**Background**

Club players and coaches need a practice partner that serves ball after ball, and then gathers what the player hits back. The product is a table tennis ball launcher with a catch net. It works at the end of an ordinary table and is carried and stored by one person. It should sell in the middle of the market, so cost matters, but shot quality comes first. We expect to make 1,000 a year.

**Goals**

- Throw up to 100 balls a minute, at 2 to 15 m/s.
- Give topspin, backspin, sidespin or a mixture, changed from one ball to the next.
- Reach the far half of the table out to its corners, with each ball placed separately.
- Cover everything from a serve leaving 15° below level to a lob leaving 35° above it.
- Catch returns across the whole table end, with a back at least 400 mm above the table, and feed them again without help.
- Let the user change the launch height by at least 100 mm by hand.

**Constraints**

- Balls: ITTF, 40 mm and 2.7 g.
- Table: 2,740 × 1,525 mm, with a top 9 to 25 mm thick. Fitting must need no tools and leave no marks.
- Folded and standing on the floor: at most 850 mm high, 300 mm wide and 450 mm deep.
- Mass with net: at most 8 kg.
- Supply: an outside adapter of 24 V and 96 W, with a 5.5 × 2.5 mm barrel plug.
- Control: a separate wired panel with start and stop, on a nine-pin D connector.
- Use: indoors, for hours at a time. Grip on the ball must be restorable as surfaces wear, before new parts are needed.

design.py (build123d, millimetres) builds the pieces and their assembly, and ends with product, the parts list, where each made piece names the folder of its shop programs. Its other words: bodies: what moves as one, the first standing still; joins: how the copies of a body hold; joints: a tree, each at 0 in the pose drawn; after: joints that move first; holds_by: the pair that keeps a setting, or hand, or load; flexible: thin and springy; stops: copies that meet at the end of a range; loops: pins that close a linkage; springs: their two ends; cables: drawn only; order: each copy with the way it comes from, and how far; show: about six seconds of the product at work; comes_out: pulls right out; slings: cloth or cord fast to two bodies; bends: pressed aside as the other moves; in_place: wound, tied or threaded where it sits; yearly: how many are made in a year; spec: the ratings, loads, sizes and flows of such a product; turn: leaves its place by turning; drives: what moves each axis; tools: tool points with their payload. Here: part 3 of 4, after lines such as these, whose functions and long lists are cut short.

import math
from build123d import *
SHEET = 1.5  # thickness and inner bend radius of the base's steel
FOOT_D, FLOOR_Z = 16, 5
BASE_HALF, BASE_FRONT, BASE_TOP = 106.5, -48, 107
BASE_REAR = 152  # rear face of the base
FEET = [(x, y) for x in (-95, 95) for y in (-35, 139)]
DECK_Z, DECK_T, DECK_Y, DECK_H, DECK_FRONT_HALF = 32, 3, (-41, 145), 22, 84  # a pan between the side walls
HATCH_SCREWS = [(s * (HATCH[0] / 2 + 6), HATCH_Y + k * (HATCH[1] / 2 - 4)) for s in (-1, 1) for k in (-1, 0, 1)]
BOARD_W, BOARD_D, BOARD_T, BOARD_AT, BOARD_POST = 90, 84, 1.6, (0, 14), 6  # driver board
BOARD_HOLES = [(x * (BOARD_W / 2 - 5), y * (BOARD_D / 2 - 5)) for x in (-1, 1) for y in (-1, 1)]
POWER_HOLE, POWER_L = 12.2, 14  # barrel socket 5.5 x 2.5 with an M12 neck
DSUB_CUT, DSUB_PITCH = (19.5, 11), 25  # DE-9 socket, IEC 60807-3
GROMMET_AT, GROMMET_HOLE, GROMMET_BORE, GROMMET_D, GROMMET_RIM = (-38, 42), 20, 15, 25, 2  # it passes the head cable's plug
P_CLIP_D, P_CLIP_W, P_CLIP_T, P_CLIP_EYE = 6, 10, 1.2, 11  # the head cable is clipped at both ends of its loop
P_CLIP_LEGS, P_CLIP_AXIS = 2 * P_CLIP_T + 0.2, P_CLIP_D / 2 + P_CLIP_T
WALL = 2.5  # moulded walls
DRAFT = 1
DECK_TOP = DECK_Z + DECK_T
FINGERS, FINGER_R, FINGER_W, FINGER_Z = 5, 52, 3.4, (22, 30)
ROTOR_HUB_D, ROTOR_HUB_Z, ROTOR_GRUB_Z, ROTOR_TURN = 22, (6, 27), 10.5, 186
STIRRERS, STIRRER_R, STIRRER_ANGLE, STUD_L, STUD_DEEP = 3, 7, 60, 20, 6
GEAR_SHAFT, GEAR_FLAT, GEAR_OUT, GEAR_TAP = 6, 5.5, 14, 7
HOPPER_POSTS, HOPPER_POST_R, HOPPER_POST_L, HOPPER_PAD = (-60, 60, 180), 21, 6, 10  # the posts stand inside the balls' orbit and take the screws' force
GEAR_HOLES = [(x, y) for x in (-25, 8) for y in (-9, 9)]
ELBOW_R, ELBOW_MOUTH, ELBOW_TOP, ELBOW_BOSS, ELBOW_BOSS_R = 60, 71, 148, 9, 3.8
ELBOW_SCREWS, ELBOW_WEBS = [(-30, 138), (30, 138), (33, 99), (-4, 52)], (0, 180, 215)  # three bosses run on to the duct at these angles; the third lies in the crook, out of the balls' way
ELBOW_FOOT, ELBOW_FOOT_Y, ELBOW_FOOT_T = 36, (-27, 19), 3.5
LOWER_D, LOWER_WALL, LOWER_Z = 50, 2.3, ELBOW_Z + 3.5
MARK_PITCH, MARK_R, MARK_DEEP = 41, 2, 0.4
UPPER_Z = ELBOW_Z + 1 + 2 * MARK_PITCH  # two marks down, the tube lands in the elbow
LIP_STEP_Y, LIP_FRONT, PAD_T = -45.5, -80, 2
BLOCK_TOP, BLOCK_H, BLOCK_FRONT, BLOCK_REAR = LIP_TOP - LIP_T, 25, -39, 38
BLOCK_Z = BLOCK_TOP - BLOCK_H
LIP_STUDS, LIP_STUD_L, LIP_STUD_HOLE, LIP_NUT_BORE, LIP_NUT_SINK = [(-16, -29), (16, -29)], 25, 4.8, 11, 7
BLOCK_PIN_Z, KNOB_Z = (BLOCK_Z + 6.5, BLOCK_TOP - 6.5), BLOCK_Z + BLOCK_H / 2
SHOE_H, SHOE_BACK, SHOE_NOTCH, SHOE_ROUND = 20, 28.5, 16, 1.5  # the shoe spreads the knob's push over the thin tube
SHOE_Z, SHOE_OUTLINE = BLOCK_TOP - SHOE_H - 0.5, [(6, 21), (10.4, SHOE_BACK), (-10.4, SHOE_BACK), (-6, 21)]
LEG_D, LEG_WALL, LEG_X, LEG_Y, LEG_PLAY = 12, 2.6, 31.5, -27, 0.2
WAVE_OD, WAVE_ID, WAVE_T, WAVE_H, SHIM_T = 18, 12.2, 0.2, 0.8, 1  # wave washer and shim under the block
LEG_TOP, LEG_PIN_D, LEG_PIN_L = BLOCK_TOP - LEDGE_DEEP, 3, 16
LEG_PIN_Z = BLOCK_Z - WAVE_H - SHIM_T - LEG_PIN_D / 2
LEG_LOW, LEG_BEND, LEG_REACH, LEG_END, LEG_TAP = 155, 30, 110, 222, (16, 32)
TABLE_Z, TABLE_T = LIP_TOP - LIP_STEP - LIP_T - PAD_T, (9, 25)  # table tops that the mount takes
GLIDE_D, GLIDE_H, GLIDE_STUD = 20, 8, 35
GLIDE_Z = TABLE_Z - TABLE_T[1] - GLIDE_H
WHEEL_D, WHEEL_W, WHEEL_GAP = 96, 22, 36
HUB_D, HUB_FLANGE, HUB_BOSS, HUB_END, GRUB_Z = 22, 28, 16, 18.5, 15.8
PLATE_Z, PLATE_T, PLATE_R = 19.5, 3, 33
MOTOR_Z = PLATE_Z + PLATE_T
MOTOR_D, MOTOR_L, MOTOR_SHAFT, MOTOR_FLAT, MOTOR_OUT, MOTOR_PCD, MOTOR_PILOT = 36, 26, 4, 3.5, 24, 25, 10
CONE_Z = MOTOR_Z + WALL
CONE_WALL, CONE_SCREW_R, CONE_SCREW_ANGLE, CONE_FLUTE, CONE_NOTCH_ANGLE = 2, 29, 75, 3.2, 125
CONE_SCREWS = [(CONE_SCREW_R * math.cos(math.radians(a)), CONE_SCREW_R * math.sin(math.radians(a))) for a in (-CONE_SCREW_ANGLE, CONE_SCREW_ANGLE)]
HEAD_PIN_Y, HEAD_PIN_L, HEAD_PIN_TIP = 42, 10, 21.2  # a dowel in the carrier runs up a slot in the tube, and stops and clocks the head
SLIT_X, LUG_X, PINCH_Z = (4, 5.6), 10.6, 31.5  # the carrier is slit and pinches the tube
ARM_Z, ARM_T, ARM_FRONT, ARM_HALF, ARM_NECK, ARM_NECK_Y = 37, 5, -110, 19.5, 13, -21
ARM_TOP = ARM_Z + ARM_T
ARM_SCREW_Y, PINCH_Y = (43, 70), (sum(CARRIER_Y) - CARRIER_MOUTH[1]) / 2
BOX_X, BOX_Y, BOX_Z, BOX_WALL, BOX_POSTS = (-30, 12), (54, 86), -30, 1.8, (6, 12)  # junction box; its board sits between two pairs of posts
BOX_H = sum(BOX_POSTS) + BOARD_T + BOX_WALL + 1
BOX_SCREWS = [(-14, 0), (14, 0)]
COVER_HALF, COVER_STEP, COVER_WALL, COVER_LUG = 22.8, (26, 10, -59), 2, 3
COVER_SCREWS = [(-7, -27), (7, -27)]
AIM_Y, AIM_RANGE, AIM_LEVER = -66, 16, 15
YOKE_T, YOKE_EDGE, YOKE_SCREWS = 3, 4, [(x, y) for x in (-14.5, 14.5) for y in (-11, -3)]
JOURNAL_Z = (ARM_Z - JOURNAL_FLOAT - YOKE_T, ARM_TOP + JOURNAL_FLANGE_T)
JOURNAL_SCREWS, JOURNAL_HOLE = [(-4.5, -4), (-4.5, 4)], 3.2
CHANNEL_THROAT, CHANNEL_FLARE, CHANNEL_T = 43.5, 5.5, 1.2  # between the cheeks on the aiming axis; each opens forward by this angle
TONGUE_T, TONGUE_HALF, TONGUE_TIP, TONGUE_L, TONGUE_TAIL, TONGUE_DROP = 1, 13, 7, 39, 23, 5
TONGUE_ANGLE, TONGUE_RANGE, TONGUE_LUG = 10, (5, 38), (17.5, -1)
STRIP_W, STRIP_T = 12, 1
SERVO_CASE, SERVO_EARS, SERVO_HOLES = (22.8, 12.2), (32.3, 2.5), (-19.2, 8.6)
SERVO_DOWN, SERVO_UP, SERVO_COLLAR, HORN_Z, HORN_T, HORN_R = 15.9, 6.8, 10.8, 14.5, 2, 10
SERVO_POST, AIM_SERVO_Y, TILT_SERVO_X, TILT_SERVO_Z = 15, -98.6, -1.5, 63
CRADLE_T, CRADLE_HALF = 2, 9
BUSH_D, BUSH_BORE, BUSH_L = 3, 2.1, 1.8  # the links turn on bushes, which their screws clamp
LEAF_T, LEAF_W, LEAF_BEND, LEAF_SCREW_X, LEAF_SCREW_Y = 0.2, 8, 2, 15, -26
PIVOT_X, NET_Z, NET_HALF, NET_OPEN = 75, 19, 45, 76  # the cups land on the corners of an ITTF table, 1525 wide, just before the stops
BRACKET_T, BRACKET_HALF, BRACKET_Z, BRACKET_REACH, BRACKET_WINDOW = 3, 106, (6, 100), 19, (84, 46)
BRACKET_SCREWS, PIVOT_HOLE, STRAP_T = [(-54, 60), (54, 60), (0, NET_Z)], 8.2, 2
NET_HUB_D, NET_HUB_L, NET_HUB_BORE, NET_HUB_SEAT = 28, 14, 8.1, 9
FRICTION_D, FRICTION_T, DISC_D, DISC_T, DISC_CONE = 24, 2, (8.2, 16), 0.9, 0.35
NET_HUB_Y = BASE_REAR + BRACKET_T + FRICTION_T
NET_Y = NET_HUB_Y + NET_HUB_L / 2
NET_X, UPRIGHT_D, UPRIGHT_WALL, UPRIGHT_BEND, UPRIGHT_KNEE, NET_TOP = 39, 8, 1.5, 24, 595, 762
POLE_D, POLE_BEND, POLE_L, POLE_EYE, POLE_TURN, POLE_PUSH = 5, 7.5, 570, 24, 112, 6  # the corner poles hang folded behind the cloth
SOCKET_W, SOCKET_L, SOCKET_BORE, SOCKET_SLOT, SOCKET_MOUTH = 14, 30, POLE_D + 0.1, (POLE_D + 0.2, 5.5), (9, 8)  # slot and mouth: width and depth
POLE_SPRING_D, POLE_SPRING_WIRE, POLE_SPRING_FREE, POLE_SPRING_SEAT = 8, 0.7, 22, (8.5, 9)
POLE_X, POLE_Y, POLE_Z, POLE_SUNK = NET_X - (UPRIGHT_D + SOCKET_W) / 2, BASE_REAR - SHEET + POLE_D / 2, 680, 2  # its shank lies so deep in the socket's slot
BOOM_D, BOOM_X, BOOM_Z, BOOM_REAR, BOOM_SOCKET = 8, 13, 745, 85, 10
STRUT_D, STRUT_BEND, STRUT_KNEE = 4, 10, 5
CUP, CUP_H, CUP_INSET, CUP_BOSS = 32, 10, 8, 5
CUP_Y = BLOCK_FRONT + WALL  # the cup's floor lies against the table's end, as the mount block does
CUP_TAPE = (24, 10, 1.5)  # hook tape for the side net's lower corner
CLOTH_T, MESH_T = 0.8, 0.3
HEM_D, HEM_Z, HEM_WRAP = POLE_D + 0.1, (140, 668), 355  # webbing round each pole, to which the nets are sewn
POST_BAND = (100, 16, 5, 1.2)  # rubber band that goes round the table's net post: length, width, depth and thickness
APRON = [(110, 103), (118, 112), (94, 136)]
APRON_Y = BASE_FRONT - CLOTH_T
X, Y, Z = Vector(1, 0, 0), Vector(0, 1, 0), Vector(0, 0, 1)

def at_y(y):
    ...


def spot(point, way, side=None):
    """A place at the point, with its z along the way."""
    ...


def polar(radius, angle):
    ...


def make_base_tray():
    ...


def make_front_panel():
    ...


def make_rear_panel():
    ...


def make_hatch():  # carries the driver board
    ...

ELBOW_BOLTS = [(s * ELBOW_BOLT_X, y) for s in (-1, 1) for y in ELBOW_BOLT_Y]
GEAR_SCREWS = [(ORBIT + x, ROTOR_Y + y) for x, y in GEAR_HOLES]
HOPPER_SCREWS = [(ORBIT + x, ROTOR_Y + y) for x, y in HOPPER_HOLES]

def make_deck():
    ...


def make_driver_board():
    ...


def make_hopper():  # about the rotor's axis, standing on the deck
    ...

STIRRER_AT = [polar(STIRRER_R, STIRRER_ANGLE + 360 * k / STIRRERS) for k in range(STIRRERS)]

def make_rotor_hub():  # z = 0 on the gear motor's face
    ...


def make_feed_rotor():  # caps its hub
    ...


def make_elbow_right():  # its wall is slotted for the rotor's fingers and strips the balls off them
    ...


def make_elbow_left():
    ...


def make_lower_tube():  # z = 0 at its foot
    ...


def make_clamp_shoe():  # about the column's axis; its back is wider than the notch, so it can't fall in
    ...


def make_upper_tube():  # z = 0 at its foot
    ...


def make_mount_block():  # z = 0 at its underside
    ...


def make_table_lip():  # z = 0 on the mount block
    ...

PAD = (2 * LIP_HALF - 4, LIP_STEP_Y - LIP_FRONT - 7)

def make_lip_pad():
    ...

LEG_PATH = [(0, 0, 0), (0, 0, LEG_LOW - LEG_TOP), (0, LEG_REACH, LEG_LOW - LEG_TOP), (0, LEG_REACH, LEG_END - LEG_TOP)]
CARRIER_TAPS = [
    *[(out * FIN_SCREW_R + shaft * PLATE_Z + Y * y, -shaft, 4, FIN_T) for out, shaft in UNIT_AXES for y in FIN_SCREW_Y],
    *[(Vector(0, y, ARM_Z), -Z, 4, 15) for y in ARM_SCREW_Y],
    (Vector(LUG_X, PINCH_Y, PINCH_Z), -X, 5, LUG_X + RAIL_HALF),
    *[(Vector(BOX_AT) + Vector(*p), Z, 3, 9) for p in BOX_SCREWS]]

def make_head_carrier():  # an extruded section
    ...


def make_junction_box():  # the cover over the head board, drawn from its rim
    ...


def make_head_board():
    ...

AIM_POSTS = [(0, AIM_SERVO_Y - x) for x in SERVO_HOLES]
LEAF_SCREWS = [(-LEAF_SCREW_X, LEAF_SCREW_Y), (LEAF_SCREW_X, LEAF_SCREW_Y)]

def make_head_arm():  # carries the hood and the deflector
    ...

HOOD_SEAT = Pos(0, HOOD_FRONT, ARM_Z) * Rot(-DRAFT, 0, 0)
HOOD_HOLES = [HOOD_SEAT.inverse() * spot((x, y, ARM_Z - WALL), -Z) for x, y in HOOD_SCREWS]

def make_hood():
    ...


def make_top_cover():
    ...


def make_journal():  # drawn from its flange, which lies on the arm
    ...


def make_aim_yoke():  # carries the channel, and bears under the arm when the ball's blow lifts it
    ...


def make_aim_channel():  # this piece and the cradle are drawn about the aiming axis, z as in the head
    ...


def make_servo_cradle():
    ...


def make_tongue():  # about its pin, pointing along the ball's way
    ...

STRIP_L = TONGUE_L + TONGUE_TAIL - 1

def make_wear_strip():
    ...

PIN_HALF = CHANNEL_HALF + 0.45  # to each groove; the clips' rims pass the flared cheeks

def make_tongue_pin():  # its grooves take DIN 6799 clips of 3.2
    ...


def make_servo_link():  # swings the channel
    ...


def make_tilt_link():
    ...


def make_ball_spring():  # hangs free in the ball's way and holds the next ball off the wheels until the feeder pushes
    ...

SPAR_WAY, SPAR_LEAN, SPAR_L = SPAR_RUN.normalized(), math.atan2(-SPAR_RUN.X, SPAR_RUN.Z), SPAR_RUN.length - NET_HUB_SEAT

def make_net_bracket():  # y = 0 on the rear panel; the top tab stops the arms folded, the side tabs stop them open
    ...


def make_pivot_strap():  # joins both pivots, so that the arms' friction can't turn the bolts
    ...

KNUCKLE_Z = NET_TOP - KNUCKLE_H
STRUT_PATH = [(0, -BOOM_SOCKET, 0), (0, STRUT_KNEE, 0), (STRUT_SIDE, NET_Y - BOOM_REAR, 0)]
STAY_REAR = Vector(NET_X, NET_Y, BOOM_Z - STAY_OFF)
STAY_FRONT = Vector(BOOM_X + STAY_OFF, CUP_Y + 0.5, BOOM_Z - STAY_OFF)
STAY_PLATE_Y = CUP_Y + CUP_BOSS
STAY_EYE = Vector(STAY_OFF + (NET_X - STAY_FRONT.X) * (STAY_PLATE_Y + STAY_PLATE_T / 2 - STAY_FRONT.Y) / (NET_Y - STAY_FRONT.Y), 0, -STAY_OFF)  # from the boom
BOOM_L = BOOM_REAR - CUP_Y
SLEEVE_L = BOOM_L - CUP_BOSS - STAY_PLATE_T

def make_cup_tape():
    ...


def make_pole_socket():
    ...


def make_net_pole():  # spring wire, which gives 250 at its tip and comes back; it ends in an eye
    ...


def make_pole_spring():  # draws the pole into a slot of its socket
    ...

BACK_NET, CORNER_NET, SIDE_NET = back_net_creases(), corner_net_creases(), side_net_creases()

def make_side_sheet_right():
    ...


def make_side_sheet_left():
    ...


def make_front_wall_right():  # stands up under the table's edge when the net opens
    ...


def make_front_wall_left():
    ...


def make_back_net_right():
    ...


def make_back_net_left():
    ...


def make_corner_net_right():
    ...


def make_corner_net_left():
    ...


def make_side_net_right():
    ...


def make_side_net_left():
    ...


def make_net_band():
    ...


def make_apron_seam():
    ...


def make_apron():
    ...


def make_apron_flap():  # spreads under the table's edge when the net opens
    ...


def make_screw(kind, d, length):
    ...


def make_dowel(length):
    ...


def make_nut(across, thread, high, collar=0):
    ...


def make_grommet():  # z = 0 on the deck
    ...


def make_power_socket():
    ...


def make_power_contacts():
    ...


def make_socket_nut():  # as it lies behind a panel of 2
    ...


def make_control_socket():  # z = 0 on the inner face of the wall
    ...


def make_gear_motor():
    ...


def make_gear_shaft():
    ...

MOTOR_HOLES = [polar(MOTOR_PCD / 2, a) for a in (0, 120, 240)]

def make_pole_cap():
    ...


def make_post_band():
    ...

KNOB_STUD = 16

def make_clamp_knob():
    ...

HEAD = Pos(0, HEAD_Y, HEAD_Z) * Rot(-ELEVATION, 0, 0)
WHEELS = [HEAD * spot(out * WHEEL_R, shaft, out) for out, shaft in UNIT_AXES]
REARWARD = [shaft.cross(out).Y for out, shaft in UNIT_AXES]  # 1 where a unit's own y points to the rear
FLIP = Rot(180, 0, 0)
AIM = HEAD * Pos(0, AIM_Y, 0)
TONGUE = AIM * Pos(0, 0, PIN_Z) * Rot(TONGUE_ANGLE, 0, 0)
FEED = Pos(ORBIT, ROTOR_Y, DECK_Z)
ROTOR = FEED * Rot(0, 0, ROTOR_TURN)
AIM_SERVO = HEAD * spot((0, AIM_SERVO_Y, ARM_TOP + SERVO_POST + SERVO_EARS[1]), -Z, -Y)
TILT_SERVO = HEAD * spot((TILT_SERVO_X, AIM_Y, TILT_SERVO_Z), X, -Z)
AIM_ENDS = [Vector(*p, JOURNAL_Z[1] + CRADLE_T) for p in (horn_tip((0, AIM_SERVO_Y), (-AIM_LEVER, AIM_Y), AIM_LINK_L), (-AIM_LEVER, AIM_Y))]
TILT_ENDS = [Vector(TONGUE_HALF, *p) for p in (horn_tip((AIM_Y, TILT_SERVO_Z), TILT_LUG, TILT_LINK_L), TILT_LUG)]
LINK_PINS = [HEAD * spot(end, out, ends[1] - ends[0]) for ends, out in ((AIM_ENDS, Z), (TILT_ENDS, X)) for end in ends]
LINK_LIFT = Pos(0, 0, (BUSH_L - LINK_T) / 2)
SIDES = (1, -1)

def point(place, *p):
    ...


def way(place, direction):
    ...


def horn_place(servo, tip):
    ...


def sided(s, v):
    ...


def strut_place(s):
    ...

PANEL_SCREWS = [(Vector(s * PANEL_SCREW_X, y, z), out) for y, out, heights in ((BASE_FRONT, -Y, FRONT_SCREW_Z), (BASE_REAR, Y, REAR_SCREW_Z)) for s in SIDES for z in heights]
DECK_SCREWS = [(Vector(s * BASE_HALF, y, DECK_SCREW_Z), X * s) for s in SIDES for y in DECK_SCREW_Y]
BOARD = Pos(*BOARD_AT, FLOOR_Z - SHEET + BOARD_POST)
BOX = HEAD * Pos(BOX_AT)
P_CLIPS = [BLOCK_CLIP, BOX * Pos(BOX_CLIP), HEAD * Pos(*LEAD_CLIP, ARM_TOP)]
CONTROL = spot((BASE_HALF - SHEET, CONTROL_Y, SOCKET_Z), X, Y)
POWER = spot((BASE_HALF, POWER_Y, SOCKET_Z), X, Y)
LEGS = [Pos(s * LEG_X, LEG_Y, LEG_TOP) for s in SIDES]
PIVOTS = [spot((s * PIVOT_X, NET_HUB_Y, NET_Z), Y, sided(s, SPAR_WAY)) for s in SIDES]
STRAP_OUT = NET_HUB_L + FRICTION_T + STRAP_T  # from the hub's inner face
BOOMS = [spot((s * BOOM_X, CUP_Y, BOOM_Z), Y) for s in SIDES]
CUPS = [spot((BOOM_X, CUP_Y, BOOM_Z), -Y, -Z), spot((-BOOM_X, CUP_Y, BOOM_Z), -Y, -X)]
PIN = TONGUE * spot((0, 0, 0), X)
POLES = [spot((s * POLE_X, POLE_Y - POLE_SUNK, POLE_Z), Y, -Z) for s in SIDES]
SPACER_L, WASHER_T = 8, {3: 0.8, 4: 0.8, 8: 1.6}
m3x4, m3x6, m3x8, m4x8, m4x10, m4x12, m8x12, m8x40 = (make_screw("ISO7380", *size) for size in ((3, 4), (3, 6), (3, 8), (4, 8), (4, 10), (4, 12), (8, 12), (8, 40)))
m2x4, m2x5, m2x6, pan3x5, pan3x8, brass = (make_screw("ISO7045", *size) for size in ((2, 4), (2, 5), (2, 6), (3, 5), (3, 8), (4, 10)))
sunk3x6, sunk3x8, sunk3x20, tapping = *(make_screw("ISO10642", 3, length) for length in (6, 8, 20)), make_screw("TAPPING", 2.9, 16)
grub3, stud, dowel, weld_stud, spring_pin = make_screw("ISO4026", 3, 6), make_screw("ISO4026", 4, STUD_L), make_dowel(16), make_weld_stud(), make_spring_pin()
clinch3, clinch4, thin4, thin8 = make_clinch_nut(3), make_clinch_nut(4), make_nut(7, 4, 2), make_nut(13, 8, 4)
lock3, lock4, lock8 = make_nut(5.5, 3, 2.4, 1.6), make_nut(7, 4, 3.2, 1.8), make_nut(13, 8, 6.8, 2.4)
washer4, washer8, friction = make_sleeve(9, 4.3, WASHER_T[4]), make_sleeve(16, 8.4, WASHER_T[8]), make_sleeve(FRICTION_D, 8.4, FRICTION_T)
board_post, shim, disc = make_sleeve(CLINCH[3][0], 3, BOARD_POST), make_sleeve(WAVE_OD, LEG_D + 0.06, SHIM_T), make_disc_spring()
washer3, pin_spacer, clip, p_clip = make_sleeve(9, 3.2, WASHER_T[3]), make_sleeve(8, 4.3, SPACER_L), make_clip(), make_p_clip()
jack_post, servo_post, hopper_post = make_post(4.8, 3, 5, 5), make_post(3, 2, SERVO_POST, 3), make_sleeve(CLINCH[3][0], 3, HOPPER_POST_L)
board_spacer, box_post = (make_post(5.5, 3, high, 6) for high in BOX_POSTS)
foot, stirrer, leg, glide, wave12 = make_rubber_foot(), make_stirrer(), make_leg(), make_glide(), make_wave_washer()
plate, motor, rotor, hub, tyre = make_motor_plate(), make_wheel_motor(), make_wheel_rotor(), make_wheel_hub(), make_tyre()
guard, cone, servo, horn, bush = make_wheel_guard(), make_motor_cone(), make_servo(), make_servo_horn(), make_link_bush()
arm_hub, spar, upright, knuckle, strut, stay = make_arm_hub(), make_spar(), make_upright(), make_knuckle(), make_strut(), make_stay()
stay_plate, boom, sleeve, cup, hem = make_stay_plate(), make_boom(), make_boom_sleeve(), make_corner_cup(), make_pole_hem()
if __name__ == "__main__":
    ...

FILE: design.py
    pole_socket, pole, pole_spring, pole_cap, cup_tape, post_band = make_pole_socket(), make_net_pole(), make_pole_spring(), make_pole_cap(), make_cup_tape(), make_post_band()
    fin_screws = [HEAD * spot(mouth - inward * PLATE_T, -inward) for mouth, inward, _, _ in CARRIER_TAPS[:6]]
    assembly = Compound(children=[
        Location() * make_base_tray(),  # Base tray-1
        *[Pos(x, y, FLOOR_Z) * foot for x, y in FEET],  # Rubber foot
        *[spot(p - out * 2 * SHEET, -out) * clinch3 for p, out in PANEL_SCREWS],  # Panel nut
        at_y(BASE_FRONT + SHEET).location * make_front_panel(),  # Front panel-1
        at_y(BASE_REAR).location * make_rear_panel(),  # Rear panel-1
        *[spot(p, out) * m3x6 for p, out in PANEL_SCREWS],  # Panel screw
        *[Pos(x, y, FLOOR_Z + SHEET) * clinch3 for x, y in HATCH_SCREWS],  # Hatch nut
        Pos(0, 0, FLOOR_Z - SHEET) * make_hatch(),  # Hatch-1
        *[Pos(x, y, FLOOR_Z - SHEET) * FLIP * m3x6 for x, y in HATCH_SCREWS],  # Hatch screw
        *[BOARD * Pos(x, y, -BOARD_POST) * board_post for x, y in BOARD_HOLES],  # Board post
        BOARD * make_driver_board(),  # Driver board-1
        *[BOARD * Pos(x, y, BOARD_T) * m3x6 for x, y in BOARD_HOLES],  # Board screw
        POWER * make_power_socket(),  # Power socket-1
        POWER * make_power_contacts(),  # Power contacts-1
        POWER * Pos(0, 0, 2 - SHEET) * make_socket_nut(),  # Socket nut-1
        CONTROL * make_control_socket(),  # Control socket-1
        *[CONTROL * Pos(s * DSUB_PITCH / 2, 0, SHEET) * jack_post for s in SIDES],  # Jack post
        Pos(0, 0, DECK_Z) * make_deck(),  # Deck-1
        *[spot(p - out * (SHEET + DECK_T), -out) * clinch4 for p, out in DECK_SCREWS],  # Flange nut
        *[spot(p, out) * m4x8 for p, out in DECK_SCREWS],  # Deck screw
        *[spot((x, y, DECK_Z), -Z) * clinch4 for x, y in ELBOW_BOLTS],  # Deck nut
        Pos(*GROMMET_AT, DECK_TOP) * make_grommet(),  # Grommet-1
        FEED * make_gear_motor(),  # Feed motor-1
        ROTOR * make_gear_shaft(),  # Feed shaft-1
        *[Pos(x, y, DECK_TOP) * sunk3x8 for x, y in GEAR_SCREWS],  # Feed motor screw
        *[Pos(x, y, DECK_Z) * hopper_post for x, y in HOPPER_SCREWS],  # Hopper post
        FEED * Pos(0, 0, DECK_T) * make_hopper(),  # Hopper-1
        *[Pos(x, y, DECK_Z + HOPPER_POST_L) * washer3 for x, y in HOPPER_SCREWS],  # Hopper washer
        *[Pos(x, y, DECK_Z + HOPPER_POST_L + WASHER_T[3]) * m3x6 for x, y in HOPPER_SCREWS],  # Hopper screw
        ROTOR * make_rotor_hub(),  # Rotor hub-1
        ROTOR * spot((GEAR_FLAT - GEAR_SHAFT / 2 + 8, 0, ROTOR_GRUB_Z), X) * make_screw("ISO4026", 4, 8),  # Rotor set screw-1
        ROTOR * make_feed_rotor(),  # Feed rotor-1
        *[ROTOR * Pos(x, y, ROTOR_HUB_Z[1] - STUD_DEEP + STUD_L) * stud for x, y in STIRRER_AT],  # Rotor stud
        *[ROTOR * Pos(x, y, FINGER_Z[1]) * thin4 for x, y in STIRRER_AT],  # Rotor nut
        *[ROTOR * Pos(x, y, FINGER_Z[1] + 2) * stirrer for x, y in STIRRER_AT],  # Stirrer
        Location() * make_elbow_right(),  # Elbow right-1
        Location() * make_elbow_left(),  # Elbow left-1
        *[spot((ELBOW_BOSS, y, z), X) * tapping for y, z in ELBOW_SCREWS],  # Elbow screw
        *[Pos(x, y, DECK_TOP + ELBOW_FOOT_T + 0.17) * m4x10 for x, y in ELBOW_BOLTS],  # Elbow bolt
        Pos(0, 0, LOWER_Z) * make_lower_tube(),  # Lower tube-1
        Pos(0, 0, BLOCK_Z) * make_mount_block(),  # Mount block-1
        *[spot((0, BLOCK_FRONT, z), Y) * dowel for z in BLOCK_PIN_Z],  # Block pin
        Pos(0, 0, SHOE_Z) * make_clamp_shoe(),  # Clamp shoe-1
        Pos(0, 0, BLOCK_TOP) * make_table_lip(),  # Table lip-1
        *[Pos(x, y, BLOCK_TOP) * FLIP * weld_stud for x, y in LIP_STUDS],  # Lip stud
        *[Pos(x, y, BLOCK_Z + LIP_NUT_SINK) * FLIP * washer4 for x, y in LIP_STUDS],  # Lip washer
        *[Pos(x, y, BLOCK_Z + LIP_NUT_SINK - WASHER_T[4]) * FLIP * lock4 for x, y in LIP_STUDS],  # Lip nut
        Pos(0, LIP_FRONT + 2 + PAD[1] / 2, TABLE_Z) * make_lip_pad(),  # Lip pad-1
        *[p * leg for p in LEGS],  # Leg
        *[p * spot((LEG_PIN_L / 2, 0, LEG_PIN_Z - LEG_TOP), X, Y) * spring_pin for p in LEGS],  # Leg pin
        *[p * Pos(0, 0, BLOCK_Z - LEG_TOP - WAVE_H - SHIM_T) * shim for p in LEGS],  # Leg shim
        *[p * Pos(0, 0, BLOCK_Z - LEG_TOP - WAVE_H) * wave12 for p in LEGS],  # Leg wave washer
        *[p * washer8 for p in LEGS],  # Leg washer
        *[p * Pos(0, 0, WASHER_T[8]) * m8x12 for p in LEGS],  # Leg screw
        *[Pos(s * LEG_X, LEG_Y + LEG_REACH, GLIDE_Z) * glide for s in SIDES],  # Screw foot
        *[p * Pos(LEG_PATH[-1]) * thin8 for p in LEGS],  # Foot nut
        spot((0, SHOE_BACK + KNOB_STUD, KNOB_Z), Y) * make_clamp_knob(),  # Clamp knob-1
        Pos(0, 0, UPPER_Z) * make_upper_tube(),  # Upper tube-1
        HEAD * make_head_carrier(),  # Head carrier-1
        HEAD * spot((0, HEAD_PIN_Y, -HEAD_PIN_TIP), -Z) * make_dowel(HEAD_PIN_L),  # Head pin-1
        HEAD * spot((LUG_X, PINCH_Y, PINCH_Z), X) * make_screw("ISO4762", 5, 16),  # Pinch screw-1
        *[p * (Pos(0, 0, PLATE_Z) if rear > 0 else Pos(0, 0, MOTOR_Z) * FLIP) * plate for p, rear in zip(WHEELS, REARWARD)],  # Motor plate
        *[p * washer4 for p in fin_screws],  # Plate washer
        *[p * Pos(0, 0, WASHER_T[4]) * m4x10 for p in fin_screws],  # Plate screw
        *[p * Pos(0, 0, MOTOR_Z) * FLIP * motor for p in WHEELS],  # Wheel motor
        *[p * Pos(0, 0, MOTOR_Z) * FLIP * rotor for p in WHEELS],  # Wheel rotor
        *[p * Pos(x, y, PLATE_Z) * FLIP * m3x6 for p in WHEELS for x, y in MOTOR_HOLES],  # Motor screw
        *[p * hub for p in WHEELS],  # Wheel hub
        *[p * spot((MOTOR_FLAT - MOTOR_SHAFT / 2 + 6, 0, GRUB_Z), X) * grub3 for p in WHEELS],  # Hub set screw
        *[p * Pos(0, 0, -WHEEL_W / 2) * tyre for p in WHEELS],  # Tyre
        *[p * guard for p in WHEELS],  # Wheel guard
        *[p * Pos(0, 0, CONE_Z) * cone for p in WHEELS],  # Motor cone
        *[p * Pos(x, y, CONE_Z + WALL) * pan3x8 for p in WHEELS for x, y in CONE_SCREWS],  # Cone screw
        BOX * make_junction_box(),  # Junction box-1
        BOX * Pos(0, 0, -BOX_POSTS[0]) * FLIP * make_head_board(),  # Head board-1
        *[BOX * Pos(x, y) * FLIP * board_spacer for x, y in BOX_SCREWS],  # Board spacer
        *[BOX * Pos(x, y, -BOX_POSTS[0] - BOARD_T) * FLIP * box_post for x, y in BOX_SCREWS],  # Box post
        *[BOX * Pos(x, y, -BOX_H) * FLIP * pan3x8 for x, y in BOX_SCREWS],  # Box screw
        *[p * p_clip for p in P_CLIPS],  # Cable clip
        *[p * Pos(0, 0, P_CLIP_LEGS) * washer4 for p in P_CLIPS],  # Clip washer
        *[p * Pos(0, 0, P_CLIP_LEGS + WASHER_T[4]) * m4x10 for p in P_CLIPS[::2]],  # Clip screw
        P_CLIPS[1] * Pos(0, 0, P_CLIP_LEGS + WASHER_T[4]) * m4x12,  # Clip bolt-1
        P_CLIPS[1] * Pos(0, 0, -WALL) * FLIP * lock4,  # Clip nut-1
        HEAD * Pos(0, 0, ARM_Z) * make_head_arm(),  # Head arm-1
        *[HEAD * Pos(0, y, ARM_TOP) * m4x12 for y in ARM_SCREW_Y],  # Arm screw
        HEAD * make_ball_spring(),  # Ball spring-1
        *[HEAD * Pos(x, y, ARM_Z - LEAF_T) * FLIP * pan3x5 for x, y in LEAF_SCREWS],  # Spring screw
        HEAD * HOOD_SEAT * make_hood(),  # Hood-1
        *[HEAD * HOOD_SEAT * p * sunk3x6 for p in HOOD_HOLES],  # Hood screw
        HEAD * Pos(0, 0, ARM_Z) * make_top_cover(),  # Top cover-1
        *[HEAD * Pos(x, y, ARM_TOP + COVER_LUG) * m3x8 for x, y in COVER_SCREWS],  # Cover screw
        AIM * Pos(0, 0, JOURNAL_Z[1]) * FLIP * make_journal(),  # Journal-1
        AIM * Pos(0, 0, JOURNAL_Z[0]) * make_aim_yoke(),  # Aim yoke-1
        AIM * make_aim_channel(),  # Aim channel-1
        *[AIM * Pos(x, y, JOURNAL_Z[0] - CHANNEL_T) * FLIP * m3x4 for x, y in YOKE_SCREWS],  # Channel screw
        AIM * make_servo_cradle(),  # Servo cradle-1
        *[AIM * Pos(x, y, JOURNAL_Z[0]) * FLIP * sunk3x20 for x, y in JOURNAL_SCREWS],  # Journal screw
        *[AIM * Pos(x, y, JOURNAL_Z[1] + CRADLE_T) * lock3 for x, y in JOURNAL_SCREWS],  # Journal nut
        *[HEAD * Pos(x, y, ARM_TOP) * servo_post for x, y in AIM_POSTS],  # Servo post
        *[p * servo for p in (AIM_SERVO, TILT_SERVO)],  # Servo
        *[horn_place(p, ends[0]) * horn for p, ends in ((AIM_SERVO, AIM_ENDS), (TILT_SERVO, TILT_ENDS))],  # Servo horn
        *[AIM_SERVO * Pos(x, 0, 0) * FLIP * m2x6 for x in SERVO_HOLES],  # Aim servo screw

        *[TILT_SERVO * Pos(x, 0, 0) * FLIP * m2x5 for x in SERVO_HOLES],  # Tilt servo screw
        LINK_PINS[0] * LINK_LIFT * make_servo_link(),  # Servo link-1
        LINK_PINS[2] * LINK_LIFT * make_tilt_link(),  # Tilt link-1
        *[p * bush for p in LINK_PINS],  # Link bush
        *[p * Pos(0, 0, BUSH_L) * m2x4 for p in LINK_PINS[:3]],  # Link screw
        LINK_PINS[3] * Pos(0, 0, BUSH_L) * m2x5,  # Tongue screw-1
        TONGUE * spot((TONGUE_HALF - TONGUE_T, *TONGUE_LUG), -X, Y) * make_nut(4, 2, 1.6),  # Tongue nut-1
        TONGUE * make_tongue(),  # Tongue-1
        TONGUE * Pos(0, TONGUE_TAIL - STRIP_L / 2, -TONGUE_DROP - TONGUE_T / 2 - STRIP_T) * make_wear_strip(),  # Wear strip-1
        PIN * make_tongue_pin(),  # Tongue pin-1
        *[TONGUE * spot((s * (TONGUE_HALF + 0.2), 0, 0), X * s) * pin_spacer for s in SIDES],  # Pin spacer
        *[PIN * Pos(0, 0, z) * clip for z in (PIN_HALF, -PIN_HALF - 0.6)],  # Pin clip
        Pos(0, BASE_REAR, 0) * make_net_bracket(),  # Net bracket-1
        *[spot((x, BASE_REAR - SHEET, z), -Y) * m4x10 for x, z in BRACKET_SCREWS],  # Bracket screw
        *[spot((x, BASE_REAR + BRACKET_T, z), Y) * lock4 for x, z in BRACKET_SCREWS],  # Bracket nut
        *[p * Pos(0, 0, z) * friction for z in (-FRICTION_T, NET_HUB_L) for p in PIVOTS],  # Friction washer
        at_y(NET_HUB_Y + STRAP_OUT).location * Pos(0, NET_Z) * make_pivot_strap(),  # Pivot strap-1
        *[p * Pos(0, 0, STRAP_OUT + k * DISC_T) * disc for k in (0, 1) for p in PIVOTS],  # Disc spring
        *[p * Pos(0, 0, STRAP_OUT + 2 * DISC_T + DISC_CONE) * m8x40 for p in PIVOTS],  # Pivot bolt
        *[spot((s * PIVOT_X, BASE_REAR - SHEET, NET_Z), -Y) * lock8 for s in SIDES],  # Pivot nut
        *[p * arm_hub for p in PIVOTS],  # Arm hub
        *[p * spot((NET_HUB_SEAT, 0, NET_HUB_L / 2), X) * spar for p in PIVOTS],  # Spar
        *[spot((s * NET_X, NET_Y, 0), Z, X * s) * upright for s in SIDES],  # Upright
        *[spot((s * NET_X, NET_Y, KNUCKLE_Z), Z, (s * (NET_X - BOOM_X), NET_Y - BOOM_REAR - STRUT_KNEE, 0)) * knuckle for s in SIDES],  # Knuckle
        *[strut_place(s) * strut for s in SIDES],  # Strut
        *[spot(sided(s, STAY_FRONT), sided(s, STAY_REAR - STAY_FRONT)) * stay for s in SIDES],  # Stay
        *[spot((s * BOOM_X, STAY_PLATE_Y, BOOM_Z), Y, sided(s, STAY_EYE)) * stay_plate for s in SIDES],  # Stay plate
        *[p * boom for p in BOOMS],  # Boom
        *[p * Pos(0, 0, BOOM_L - SLEEVE_L) * sleeve for p in BOOMS],  # Boom sleeve
        *[p * cup for p in CUPS],  # Corner cup
        *[p * Pos(0, 0, WALL) * brass for p in CUPS],  # Cup screw
        *[Pos(s * (BOOM_X + CUP_TAPE[0] / 2 - 1), CUP_Y, BOOM_Z + CUP_INSET) * Rot(DRAFT, 0, 0) * Pos(0, -CUP_TAPE[1] / 2 - 2) * cup_tape for s in SIDES],  # Cup tape
        *[p * pole_socket for p in POLES],  # Pole socket
        *[p * pole for p in POLES],  # Net pole
        *[p * Pos(0, 0, SOCKET_L - POLE_SPRING_SEAT[1]) * pole_spring for p in POLES],  # Pole spring
        *[p * Pos(0, 0, SOCKET_L + POLE_PUSH) * pole_cap for p in POLES],  # Pole cap
        *[Pos(s * POLE_X, POLE_Y, HEM_Z[0]) * hem for s in SIDES],  # Pole hem
        at_y(BASE_REAR + CLOTH_T).location * make_net_band(),  # Net band-1
        Location() * make_side_sheet_right(),  # Side sheet right-1
        Location() * make_side_sheet_left(),  # Side sheet left-1
        Location() * make_front_wall_right(),  # Front wall right-1
        Location() * make_front_wall_left(),  # Front wall left-1
        Location() * make_back_net_right(),  # Back net right-1
        Location() * make_back_net_left(),  # Back net left-1
        Location() * make_corner_net_right(),  # Corner net right-1
        Location() * make_corner_net_left(),  # Corner net left-1
        Location() * make_side_net_right(),  # Side net right-1
        Location() * make_side_net_left(),  # Side net left-1
        *[spot(sided(s, Vector(SIDE_NET[-1][0]) + (MESH_T / 2, POST_BAND[1] / 2, POST_BAND[0] * 3 / 4)), X * s, Z) * post_band for s in SIDES],  # Post band
        at_y(BASE_FRONT).location * make_apron(),  # Apron-1
        at_y(APRON_Y).location * Pos(0, APRON[0][1]) * make_apron_seam(),  # Apron seam-1
        Location() * make_apron_flap(),  # Apron flap-1
    ])

# ---------------------------------------------------------------- product
def copies(name, first, last=None):
    return [f"{name}-{k}" for k in range(first, (last or first) + 1)]


def made(name, material, finish, **more):
    return {name: {"folder": name.lower().replace(" ", "_"), "material": material, "finish": finish, **more}}


def thread(d, pitch, start, end, male=False):
    return {"male": male, "d": d, "pitch": pitch, "from": list(start), "to": list(end)}


def hinge(name, on, moves, place, axis, **more):
    return {"name": name, "type": "hinge", "on": on, "moves": moves, "at": place.position, "axis": way(place, axis), **more}


def put(names, come, travel=40, **more):
    return {"put": [names] if isinstance(names, str) else names, "from": come, "travel": travel, **more}


def via(body, place, *stations):
    """Points of a cable's way, each with its direction, given in the place's frame."""
    return [[body, point(place, Vector(p)), way(place, Vector(d).normalized())] for p, d in stations]


def lead(d, *runs):
    return {"d": d, "finish": "black rubber", "through": [p for run in runs for p in run]}


def spare_turn(centre, radius, start, sense, rise):
    """The stations of one turn of spare lead, which lies flat about the centre and climbs over itself."""
    angles = [start + 90 * k * sense for k in range(5)]
    return [(Vector(centre) + (*polar(radius, a), rise * k / 4), (*polar(sense, a + 90), 0)) for k, a in enumerate(angles)]


def clipped(side):
    """A servo's lead in the clip on the head arm: the upper one (1) or the lower (-1)."""
    return via("head", P_CLIPS[2], *[((-P_CLIP_EYE, y, P_CLIP_AXIS + side * P_CLIP_D / 4), Y) for y in (-P_CLIP_W / 2, 2 * P_CLIP_W)])


def motor_lead(k, *stations):
    out = Vector(*polar(1, REARWARD[k] * CONE_NOTCH_ANGLE))
    return lead(3, via("head", WHEELS[k], *[(out * r + Z * (CONE_Z + 2.6), out) for r in (MOTOR_D / 2, PLATE_R)]), via("head", HEAD, *stations))


def wheel_unit(k):
    out = way(WHEELS[k - 1], Z)
    return {"group": f"wheel unit {k}", "steps": [
        {"put": copies("Wheel motor", k) + copies("Wheel rotor", k)}, put(copies("Motor plate", k), -out), put(copies("Motor screw", 3 * k - 2, 3 * k), -out),
        put(copies("Wheel hub", k), -out), put(copies("Hub set screw", k), way(WHEELS[k - 1], X)), put(copies("Tyre", k), -out),
        put(copies("Wheel guard", k), out, 80), put(copies("Motor cone", k), out), put(copies("Cone screw", 2 * k - 1, 2 * k), out, 70)]}


def wheel_mounting(k):
    out = way(WHEELS[k - 1], Z)
    return [put(f"@wheel unit {k}", way(WHEELS[k - 1], X), 60), put(copies("Plate washer", 2 * k - 1, 2 * k), out), put(copies("Plate screw", 2 * k - 1, 2 * k), out)]


def shot(n, aim, drop):
    """The n-th ball of a drill: the feeder turns on by one finger, and the wheels run."""
    wheels = {name: 900 * n * round(rear) for name, rear in zip(WHEEL_NAMES, REARWARD)}
    return {"move": {"aim": aim, "trajectory": drop - TONGUE_ANGLE, "feed": 360 * n / FINGERS, **wheels}, "seconds": 0.6, "steady": True}


def net_arm(k, s):
    along = sided(s, STAY_FRONT - STAY_REAR).normalized()
    knee = way(strut_place(s), (Vector(STRUT_PATH[1]) - Vector(STRUT_PATH[2])).normalized())
    return {"group": f"net arm {k}", "steps": [
        {"put": copies("Arm hub", k)}, put(copies("Spar", k), sided(s, SPAR_WAY)), put(copies("Upright", k), sided(s, SPAR_WAY)), put(copies("Pole socket", k), X * -s), put(copies("Knuckle", k), Z),
        put(copies("Strut", k), knee), put(copies("Boom", k), -Y), put(copies("Stay plate", k), -Y), put(copies("Stay", k), along),
        {"put": copies("Boom sleeve", k), "in_place": "wound"}, put(copies("Corner cup", k), -Y), put(copies("Cup screw", k), -Y), put(copies("Cup tape", k), Z),
        put(copies("Net pole", k), -Y, 50), put(copies("Pole spring", k), Y), put(copies("Pole cap", k), Y)]}


HEAD_UP, HEAD_ON, WORLD = way(HEAD, Z), way(HEAD, -Y), Location()
BLACK_STEEL, BLACK_ALU, GLOSS, BLACK_CLOTH = "#23252b paint", "#17181c anodised", "#16171a plastic", "#1b1a1f fabric"
WHEEL_MOTOR = "brushless motor 36 x 26 with Hall sensors and driver inside, 24 V 8 W, 4860 rpm, 15 mN m, limited to 1 A, speed and direction inputs, shaft 4"
FEED_MOTOR = "worm gear motor 24 V 0.3 A 30 rpm, 0.5 N m, 46 x 32, shaft 6 mm, with Hall encoder"
SERVO = "hobby servo micro 16 g, digital, metal gears and horn, 6 V, 0.38 N m"
POWER_SOCKET = "DC barrel socket, panel 5.5 x 2.5, M12, 24 V 5 A"
WHEEL_NAMES = ["lower wheel", "right wheel", "left wheel"]
CLOTHS = ["Side sheet", "Front wall", "Back net", "Corner net", "Side net"]
HANDS = [(1, 1, "right"), (2, -1, "left")]
NETS_HALF, NETS_OPEN = ({"right net": angle, "left net": angle} for angle in (NET_HALF, NET_OPEN))
AIM_GAINS, TILT_GAINS = (1.4, 1.55), (1.7, 2.4)  # degrees of the horn to one of the joint: the least, and the mean over the range
DRILL = [(AIM_RANGE, 22), (-10, 13), (7, TONGUE_RANGE[1]), (9, TONGUE_RANGE[0]), (-AIM_RANGE, 20), (0, TONGUE_ANGLE)]
SERVO_STALL, SERVO_SPEED = 0.38, 500
LEAD_Y, LEAD_Z = BOX_Y[1] - 8, BOX_Z - BOX_POSTS[0] - BOARD_T - 2  # where the leads end under the head board
# Set screws, and the screws of the motors, motor plates, servos, links and legs, are pre-coated with thread lock.
SCREWS = {
    "Board screw": "ISO7380 M3x6", "Hatch screw": "ISO7380 M3x6", "Feed motor screw": "ISO10642 M3x8", "Elbow screw": "TAPPING 2.9x16", "Elbow bolt": "ISO7380 M4x10",
    "Panel nut": "CLINCH M3", "Hatch nut": "CLINCH M3", "Deck nut": "CLINCH M4", "Flange nut": "CLINCH M4", "Board post": "STANDOFF M3x6", "Rubber foot": "FOOT 16x5",
    "Hopper post": "STANDOFF M3x6", "Hopper screw": "ISO7380 M3x6", "Head pin": "ISO2338 4x10", "Channel screw": "ISO7380 M3x4",
    "Link screw": "ISO7045 M2x4", "Tongue screw": "ISO7045 M2x5", "Tongue nut": "ISO4032 M2", "Spring screw": "ISO7045 M3x5",
    "Rotor set screw": "ISO4026 M4x8", "Rotor stud": "ISO4026 M4x20", "Rotor nut": "ISO4035 M4", "Lip washer": "ISO7089 M4", "Lip nut": "ISO10511 M4",
    "Block pin": "ISO2338 4x16", "Leg screw": "ISO7380 M8x12", "Leg washer": "ISO7089 M8", "Foot nut": "ISO4035 M8",
    "Motor screw": "ISO7380 M3x6", "Hub set screw": "ISO4026 M3x6", "Hood screw": "ISO10642 M3x6", "Journal screw": "ISO10642 M3x20", "Journal nut": "ISO10511 M3",
    "Aim servo screw": "ISO7045 M2x6", "Tilt servo screw": "ISO7045 M2x5", "Pin clip": "DIN6799 3.2",
    "Bracket screw": "ISO7380 M4x10", "Bracket nut": "ISO10511 M4", "Pivot bolt": "ISO7380 M8x40", "Pivot nut": "ISO7040 M8"}
BLACK_SCREWS = {
    "Deck screw": "ISO7380 M4x8", "Pinch screw": "ISO4762 M5x16", "Plate washer": "ISO7089 M4", "Plate screw": "ISO7380 M4x10", "Arm screw": "ISO7380 M4x12",
    "Cone screw": "ISO7045 M3x8", "Box screw": "ISO7045 M3x8", "Cover screw": "ISO7380 M3x8",
    "Clip washer": "ISO7089 M4", "Clip screw": "ISO7380 M4x10", "Clip bolt": "ISO7380 M4x12", "Clip nut": "ISO10511 M4"}
NET_RODS = ["Arm hub", "Spar", "Upright", "Knuckle", "Strut", "Stay", "Stay plate", "Boom", "Pole socket"]

product = {
    "name": "Three-wheel table tennis robot with catch net",
    "yearly": 1000,
    "pieces": {
        **made("Base tray", "steel DC01", BLACK_STEEL), **made("Front panel", "steel DC01", BLACK_STEEL), **made("Rear panel", "steel DC01", BLACK_STEEL),
        **made("Hatch", "steel DC01", BLACK_STEEL), **made("Deck", "aluminium 5052-H32", "aluminium"), **made("Driver board", "FR4", "green plastic"),
        **made("Hopper", "ABS", GLOSS), **made("Elbow right", "PA6-GF30", GLOSS), **made("Elbow left", "PA6-GF30", GLOSS),
        **made("Rotor hub", "aluminium 6061-T6", "aluminium"), **made("Feed rotor", "acetal (POM)", "#1d6fb0 plastic"), **made("Stirrer", "spring steel", "blackened steel", flexible=True),
        **made("Lower tube", "aluminium 6063-T6", BLACK_ALU), **made("Clamp shoe", "brass C360", "brass"),
        **made("Upper tube", "aluminium 6063-T6", BLACK_ALU), **made("Mount block", "aluminium 6061-T6", BLACK_ALU),
        **made("Table lip", "mild steel S235", BLACK_STEEL), **made("Lip pad", "rubber", "black rubber"), **made("Leg", "mild steel S235", BLACK_STEEL),
        **made("Head carrier", "aluminium 6063-T6", BLACK_ALU), **made("Motor plate", "aluminium 5052-H32", BLACK_ALU),
        **made("Wheel hub", "aluminium 6061-T6", "aluminium"), **made("Tyre", "foam", "#3c3b3e foam"),
        **made("Wheel guard", "ABS", GLOSS), **made("Motor cone", "ABS", GLOSS), **made("Junction box", "ABS", GLOSS), **made("Head board", "FR4", "green plastic"),
        **made("Head arm", "aluminium 6061-T6", BLACK_ALU), **made("Hood", "ABS", GLOSS), **made("Top cover", "ABS", GLOSS),
        **made("Journal", "acetal (POM)", "black plastic"), **made("Aim channel", "steel DC01", "blackened steel"), **made("Servo cradle", "steel DC01", "zinc steel"),
        **made("Tongue", "steel DC01", "blackened steel"), **made("Wear strip", "PET", "#d5d9e8 plastic"), **made("Tongue pin", "stainless steel 303", "stainless steel"),
        **made("Aim yoke", "aluminium 5052-H32", BLACK_ALU), **made("Servo link", "stainless steel 304", "stainless steel"), **made("Tilt link", "stainless steel 304", "stainless steel"),
        **made("Link bush", "brass C360", "brass"), **made("Ball spring", "spring steel", "blackened steel", flexible=True),
        **{k: v for name in ("Net bracket", "Pivot strap", *NET_RODS) for k, v in made(name, "structural steel S355", BLACK_STEEL).items()},
        **made("Net pole", "spring steel", "blackened steel"), **made("Pole spring", "spring steel", "blackened steel"),
        **made("Boom sleeve", "foam", "#2e2d30 foam"), **made("Corner cup", "ABS", "#2b323d plastic"), **made("Cup tape", "fabric", BLACK_CLOTH), **made("Apron seam", "fabric", BLACK_CLOTH),
        **{k: v for name in CLOTHS for hand in ("right", "left") for k, v in made(f"{name} {hand}", "fabric", BLACK_CLOTH).items()},
        **made("Pole hem", "fabric", BLACK_CLOTH), **made("Net band", "fabric", BLACK_CLOTH), **made("Apron", "fabric", BLACK_CLOTH), **made("Apron flap", "fabric", BLACK_CLOTH),
        **{name: {"bought": size} for name, size in SCREWS.items()},
        **{name: {"bought": size, "finish": "blackened steel"} for name, size in BLACK_SCREWS.items()},
        "Panel screw": {"bought": "ISO7380 M3x6", "finish": "zinc steel"},
        "Leg wave washer": {"bought": "wave spring washer 12 x 18 x 0.2, for 12 mm shaft, 25 N", "material": "spring steel", "finish": "bright steel", "grams": 0.2, "flexible": True},
        "Leg shim": {"bought": "shim ring 12 x 18 x 1, steel, DIN 988", "material": "steel", "finish": "steel", "grams": 1.1},
        "Leg pin": {"bought": "slotted spring pin ISO 8752 3 x 16, heavy duty, 6.32 kN", "material": "spring steel", "finish": "blackened steel", "grams": 0.5, "flexible": True},
        "Lip stud": {"bought": "weld stud M4 x 25, ISO 13918 PT, steel 4.8, copper plated", "material": "mild steel S235", "finish": "copper", "grams": 2,
                     "threads": [thread(4, 0.7, (0, 0, 2), (0, 0, LIP_STUD_L), True)]},
        "Friction washer": {"bought": "plastic washer M8, 8.4 x 24 x 2, wide, nylon", "material": "pa66", "finish": "white plastic", "grams": 0.9},
        "Disc spring": {"bought": "disc spring DIN 2093 A, 16 x 8.2 x 0.9, 1010 N", "material": "spring steel 51CrV4", "finish": "blackened steel", "grams": 1.05},
        "Cable clip": {"bought": "nylon P-clip 6 mm, 10 wide, M4, black", "material": "pa6", "finish": "black plastic", "grams": 0.65, "flexible": True},
        "Cup screw": {"bought": "ISO7045 M4x10", "finish": "brass"},
        "Wheel motor": {"bought": WHEEL_MOTOR, "material": "steel", "finish": "zinc steel", "grams": 78, "threads": [thread(3, 0.5, (x, y, 0), (x, y, -5)) for x, y in MOTOR_HOLES]},
        "Wheel rotor": {"bought": WHEEL_MOTOR, "material": "steel", "finish": "steel", "grams": 27},
        "Feed motor": {"bought": FEED_MOTOR, "material": "zinc alloy", "finish": "zinc alloy", "grams": 152, "threads": [thread(3, 0.5, (x, y, 0), (x, y, -GEAR_TAP)) for x, y in GEAR_HOLES]},
        "Feed shaft": {"bought": FEED_MOTOR, "material": "steel", "finish": "steel", "grams": 9},
        "Servo": {"bought": SERVO, "material": "pa6, glass-filled", "finish": "black plastic", "grams": 15},
        "Servo horn": {"bought": SERVO, "material": "aluminium", "finish": "aluminium", "grams": 1, "threads": [thread(2, 0.4, (HORN_R, 0, HORN_Z), (HORN_R, 0, HORN_Z - HORN_T))]},
        "Servo post": {"bought": "hexagon standoff M2 x 15, male and female", "material": "brass", "finish": "brass", "grams": 1,
                       "threads": [thread(2, 0.4, (0, 0, 0), (0, 0, -3), True), thread(2, 0.4, (0, 0, SERVO_POST), (0, 0, SERVO_POST - 6))]},
        "Jack post": {"bought": "D-sub jack post M3, hexagon", "material": "brass", "finish": "nickel", "grams": 0.8, "threads": [thread(3, 0.5, (0, 0, 0), (0, 0, -5), True)]},
        "Control socket": {"bought": "D-sub panel socket DE-9, tapped ears, 5 A a pin", "material": "steel", "finish": "nickel", "grams": 7,
                           "threads": [thread(3, 0.5, (s * DSUB_PITCH / 2, 0, 0), (s * DSUB_PITCH / 2, 0, -4)) for s in SIDES]},
        "Power socket": {"bought": POWER_SOCKET, "material": "pa6, glass-filled", "finish": "black plastic", "grams": 2, "threads": [thread(12, 1, (0, 0, -POWER_L), (0, 0, 0), True)]},
        "Power contacts": {"bought": POWER_SOCKET, "material": "brass, nickel-plated", "finish": "nickel", "grams": 0.55},
        "Socket nut": {"bought": POWER_SOCKET, "material": "brass", "finish": "nickel", "grams": 2, "threads": [thread(12, 1, (0, 0, -6.3), (0, 0, -2))]},
        "Grommet": {"bought": "rubber grommet for a 20 mm hole, 20 x 15, 3 mm panel", "material": "rubber", "finish": "black rubber", "grams": 2.2},
        **{name: {"bought": f"hexagon standoff M3 x {high}, male and female", "material": "brass", "finish": "brass", "grams": grams,
                  "threads": [thread(3, 0.5, (0, 0, 0), (0, 0, -6), True), thread(3, 0.5, (0, 0, high), (0, 0, max(high - 6, 0.8)))]}
           for name, high, grams in zip(("Board spacer", "Box post"), BOX_POSTS, (1.4, 2.7))},
        "Hopper washer": {"bought": "large or penny washer ISO7093 M3, 9 x 0.8, zinc steel", "material": "steel", "finish": "zinc steel", "grams": 0.35},
        "Pole cap": {"bought": "push-on cap for a rod of 5, domed", "material": "steel", "finish": "blackened steel", "grams": 0.7},
        "Post band": {"bought": "rubber band, EPDM, 110 x 5 x 1.2", "material": "rubber", "finish": "black rubber", "grams": 1.5},
        "Pin spacer": {"bought": "spacer sleeve 8 x 4.3 x 8, nylon", "material": "PA6", "finish": "black plastic", "grams": 0.3},
        "Clamp knob": {"bought": "star knob 32, M6x16 stud, DIN 6336", "material": "steel", "finish": "black plastic", "grams": 16,
                       "threads": [thread(6, 1, (0, 0, 0), (0, 0, -KNOB_STUD), True)]},
        "Screw foot": {"bought": "adjustable foot M8 x 35 with rubber pad 20", "material": "steel", "finish": "black plastic", "grams": 18,
                       "threads": [thread(8, 1.25, (0, 0, 0), (0, 0, -GLIDE_STUD), True)]}},
    "bodies": {
        "frame": ["Base tray-1"],
        "feed rotor": ["Feed shaft-1", "Rotor hub-1", "Rotor set screw-1", "Feed rotor-1", *[c for name in ("Rotor stud", "Rotor nut", "Stirrer") for c in copies(name, 1, STIRRERS)]],
        "clamp": ["Clamp knob-1"],
        "head": [
            "Upper tube-1", "Head carrier-1", "Junction box-1", "Head board-1", "Head arm-1", "Ball spring-1", "Hood-1", "Top cover-1", "Servo-1",
            "Pinch screw-1", "Head pin-1", "Cable clip-2", "Clip washer-2", "Clip bolt-1", "Clip nut-1", "Cable clip-3", "Clip washer-3", "Clip screw-2",
            *[c for name, n in (("Spring screw", 2), ("Motor plate", 3), ("Plate washer", 6), ("Plate screw", 6), ("Wheel motor", 3), ("Motor screw", 9), ("Wheel guard", 3),
                                ("Motor cone", 3), ("Cone screw", 6), ("Board spacer", 2), ("Box post", 2), ("Box screw", 2), ("Arm screw", 2), ("Hood screw", 4), ("Cover screw", 2),
                                ("Servo post", 2), ("Aim servo screw", 2)) for c in copies(name, 1, n)]],
        **{name: [f"{piece}-{k}" for piece in ("Wheel rotor", "Wheel hub", "Hub set screw", "Tyre")] for k, name in enumerate(WHEEL_NAMES, 1)},
        "channel": ["Aim channel-1", "Servo cradle-1", "Servo-2", "Tongue pin-1", "Journal-1", "Aim yoke-1", *copies("Channel screw", 1, 4), "Link bush-2", "Link screw-2",
                    *[c for name in ("Journal screw", "Journal nut", "Tilt servo screw", "Pin spacer", "Pin clip") for c in copies(name, 1, 2)]],
        "aim horn": ["Servo horn-1", "Link bush-1", "Link screw-1"], "aim link": ["Servo link-1"],
        "tongue": ["Tongue-1", "Wear strip-1", "Link bush-4", "Tongue screw-1", "Tongue nut-1"], "tilt horn": ["Servo horn-2", "Link bush-3", "Link screw-3"], "tilt link": ["Tilt link-1"],
        **{f"{hand} leg": [f"{piece}-{k}" for piece in ("Leg", "Leg washer", "Leg screw", "Leg pin", "Leg shim")] for k, s, hand in HANDS},
        **{f"{hand} foot": [f"Screw foot-{k}", f"Foot nut-{k}"] for k, s, hand in HANDS},
        **{f"{hand} arm": [f"{piece}-{k}" for piece in (*NET_RODS, "Boom sleeve", "Corner cup", "Cup screw", "Cup tape", "Pole spring")]
           + [f"{name} {hand}-1" for name in CLOTHS[:-1]] for k, s, hand in HANDS},
        # A side net rises furled with its pole; it is then drawn out along the table by hand
        **{f"{hand} pole": [f"{piece}-{k}" for piece in ("Net pole", "Pole cap", "Pole hem", "Post band")] + [f"Side net {hand}-1"] for k, s, hand in HANDS}},
    "joins": [
        *[[c, "Base tray-1", "press"] for c in copies("Panel nut", 1, 8) + copies("Hatch nut", 1, 6)],
        *[[c, "Hatch-1", "press"] for c in copies("Board post", 1, 4)],
        *[[c, "Base tray-1", "glue"] for c in copies("Rubber foot", 1, 4)],
        *[[c, "Deck-1", "press"] for c in copies("Deck nut", 1, 4) + copies("Flange nut", 1, 6) + copies("Hopper post", 1, 3)],
        *[[f"Stirrer-{k}", f"Rotor stud-{k}", "press"] for k in range(1, STIRRERS + 1)],  # 13 turns are screwed onto the stud, and grip in its thread
        *[[c, "Mount block-1", "press"] for c in copies("Block pin", 1, 2)],
        *[[f"Leg pin-{k}", f"Leg-{k}", "press"] for k in (1, 2)], *[[c, "Table lip-1", "weld"] for c in copies("Lip stud", 1, 2)],
        ["Head carrier-1", "Upper tube-1", "clamp"], ["Head pin-1", "Head carrier-1", "press"],
        ["Lip pad-1", "Table lip-1", "glue"], ["Wear strip-1", "Tongue-1", "glue"], *[[c, "Tongue pin-1", "snap"] for c in copies("Pin clip", 1, 2)],
        *[[f"Tyre-{k}", f"Wheel hub-{k}", "glue"] for k in (1, 2, 3)],
        *[[f"Pole cap-{k}", f"Net pole-{k}", "press"] for k in (1, 2)],
        *[[f"{a}-{k}", f"{b}-{k}", "weld"] for k in (1, 2) for a, b in (  # TIG
            ("Spar", "Arm hub"), ("Upright", "Spar"), ("Knuckle", "Upright"), ("Strut", "Knuckle"), ("Boom", "Strut"),
            ("Stay", "Upright"), ("Stay plate", "Boom"), ("Stay", "Stay plate"), ("Pole socket", "Upright"))],
        *[[f"{a}-{k}", f"{b}-{k}", "glue"] for k in (1, 2) for a, b in (("Boom sleeve", "Boom"), ("Cup tape", "Corner cup"))],
        # The cloth peels off: it holds to the base by hook tape, and the hems close round the poles with it
        ["Apron-1", "Front panel-1", "glue"], ["Net band-1", "Rear panel-1", "glue"],
        *[[a, b, "glue"] for k, s, hand in HANDS for a, b in ((f"Side sheet {hand}-1", "Base tray-1"), (f"Pole hem-{k}", f"Net pole-{k}"))],
        # A side sheet's hem closes round the padded boom; its rear edge is sewn to the back net, its front edge to the front wall
        *[[f"Side sheet {hand}-1", c, "sew"] for k, s, hand in HANDS for c in (f"Boom sleeve-{k}", f"Back net {hand}-1", f"Front wall {hand}-1")],
        *[[f"Front wall {hand}-1", "Apron-1", "sew"] for k, s, hand in HANDS],
        # Back net and corner net share their diagonal. The corner nets' upper edges, taut between the poles, hold the middle seam up
        *[[f"Back net {hand}-1", c, "sew"] for k, s, hand in HANDS for c in ("Net band-1", f"Corner net {hand}-1")],
        *[[f"Corner net {hand}-1", c, "sew"] for k, s, hand in HANDS for c in ("Net band-1", f"Pole hem-{k}")],
        # In play a side net's lower edge is pressed on the cup's hook tape, and its band is stretched round the net post, 1570 from the pole
        *[[f"Side net {hand}-1", c, "sew"] for k, s, hand in HANDS for c in (f"Pole hem-{k}", f"Post band-{k}")],
        ["Apron flap-1", "Apron-1", "sew"], ["Apron seam-1", "Apron-1", "sew"]],
    "slings": [[f"{name} {hand}-1", "frame", f"{hand} {body}"] for name, body in zip(CLOTHS, ("arm", "arm", "arm", "pole")) for k, s, hand in HANDS],
    "springs": [{"copy": f"Pole spring-{k}", "from": [f"{hand} arm", point(POLES[k - 1], 0, 0, SOCKET_L - POLE_SPRING_SEAT[1])],
                 "to": [f"{hand} pole", point(POLES[k - 1], 0, 0, SOCKET_L + POLE_PUSH)]} for k, s, hand in HANDS],
    "bends": [  # the head, turned back, pushes the net aside, and a pole brushes it as it rises
        *[["Net band-1", c] for c in ("Hood-1", "Aim channel-1", "Motor cone-1", "Wheel guard-1", "Tyre-1", "Motor plate-1", "Cone screw-1", "Cone screw-2")],
        *[[f"Back net {hand}-1", f"Net pole-{k}"] for k, s, hand in HANDS]],
    "joints": [
        hinge("feed", "frame", "feed rotor", FEED, Z),
        {"name": "clamp", "type": "screw", "on": "frame", "moves": "clamp", "at": [0, BLOCK_REAR, KNOB_Z], "axis": Y, "pitch": 1, "range": [0, 360 * (BLOCK_REAR - SHOE_BACK + 0.5)], "comes_out": True},
        # The four marks lie at -2, -1, 0 and 1 pitch; one more and the tube is out. At the lowest, the head can stay turned back in the folded net.
        {"name": "column", "type": "turn-slide", "on": "frame", "moves": "head", "at": [0, 0, BLOCK_Z], "axis": Z, "comes_out": True,
         "range": {"slide": [-2 * MARK_PITCH, 2 * MARK_PITCH], "turn": [-180, 180]}, "after": {"clamp": 360, **NETS_OPEN}, "holds_by": ["Clamp shoe-1", "Upper tube-1"]},
        *[hinge(name, "head", name, place, Z) for name, place in zip(WHEEL_NAMES, WHEELS)],
        # The ball glances off a cheek, and meets it almost flat because of the flare. With the tongue at 20 to 30, as for most strokes,
        # 6 to 16 of swing send it 2 to 17 sideways, about 1.6 for each degree; the tongue alone gives the first 2. The table's far corner lies at 15.5.
        hinge("aim", "head", "channel", AIM * Pos(0, 0, ARM_Z), Z, range=[-AIM_RANGE, AIM_RANGE]),
        hinge("aim horn", "head", "aim horn", AIM_SERVO * Pos(0, 0, SERVO_COLLAR), Z),
        hinge("aim link", "aim horn", "aim link", HEAD * Pos(AIM_ENDS[0]), Z),
        # The tongue turns the ball by 1.8 times its own angle: from 41 above the level to 20 below it.
        # Its link nears dead centre as it drops: a ball at 15 m/s gives it up to 0.64 N m for 1 ms, and the servo 0.17 at most.
        hinge("trajectory", "channel", "tongue", TONGUE, X, range=[a - TONGUE_ANGLE for a in TONGUE_RANGE]),
        hinge("tilt horn", "channel", "tilt horn", TILT_SERVO * Pos(0, 0, SERVO_COLLAR), Z),
        hinge("tilt link", "tilt horn", "tilt link", HEAD * Pos(TILT_ENDS[0]), X),
        # Setting up: on its base, the arms are let half down and the legs swung forward; then it is hung on the table's end, the arms are pushed
        # down to its corners and the poles are raised. The nuts set the nested disc springs to 1500 N; these are drawn unloaded
        *[hinge(f"{hand} net", "frame", f"{hand} arm", PIVOTS[k - 1], Z * s, range=[0, NET_OPEN], lifted=True, holds_by=[f"Friction washer-{k}", f"Arm hub-{k}"]) for k, s, hand in HANDS],
        # A thumb on its cap frees a pole. Raised, it holds the net's corner 785 from the middle and 525 above the table; the net's middle is 440 above it.
        *[{"name": f"{hand} pole", "type": "turn-slide", "on": f"{hand} arm", "moves": f"{hand} pole", "at": POLES[k - 1].position, "axis": -Y,
           "range": {"slide": [0, POLE_PUSH], "turn": sorted([0, -s * POLE_TURN])}, "after": {**NETS_OPEN, f"{hand} pole.slide": POLE_PUSH},
           "holds_by": [f"Net pole-{k}", f"Pole socket-{k}"]} for k, s, hand in HANDS],
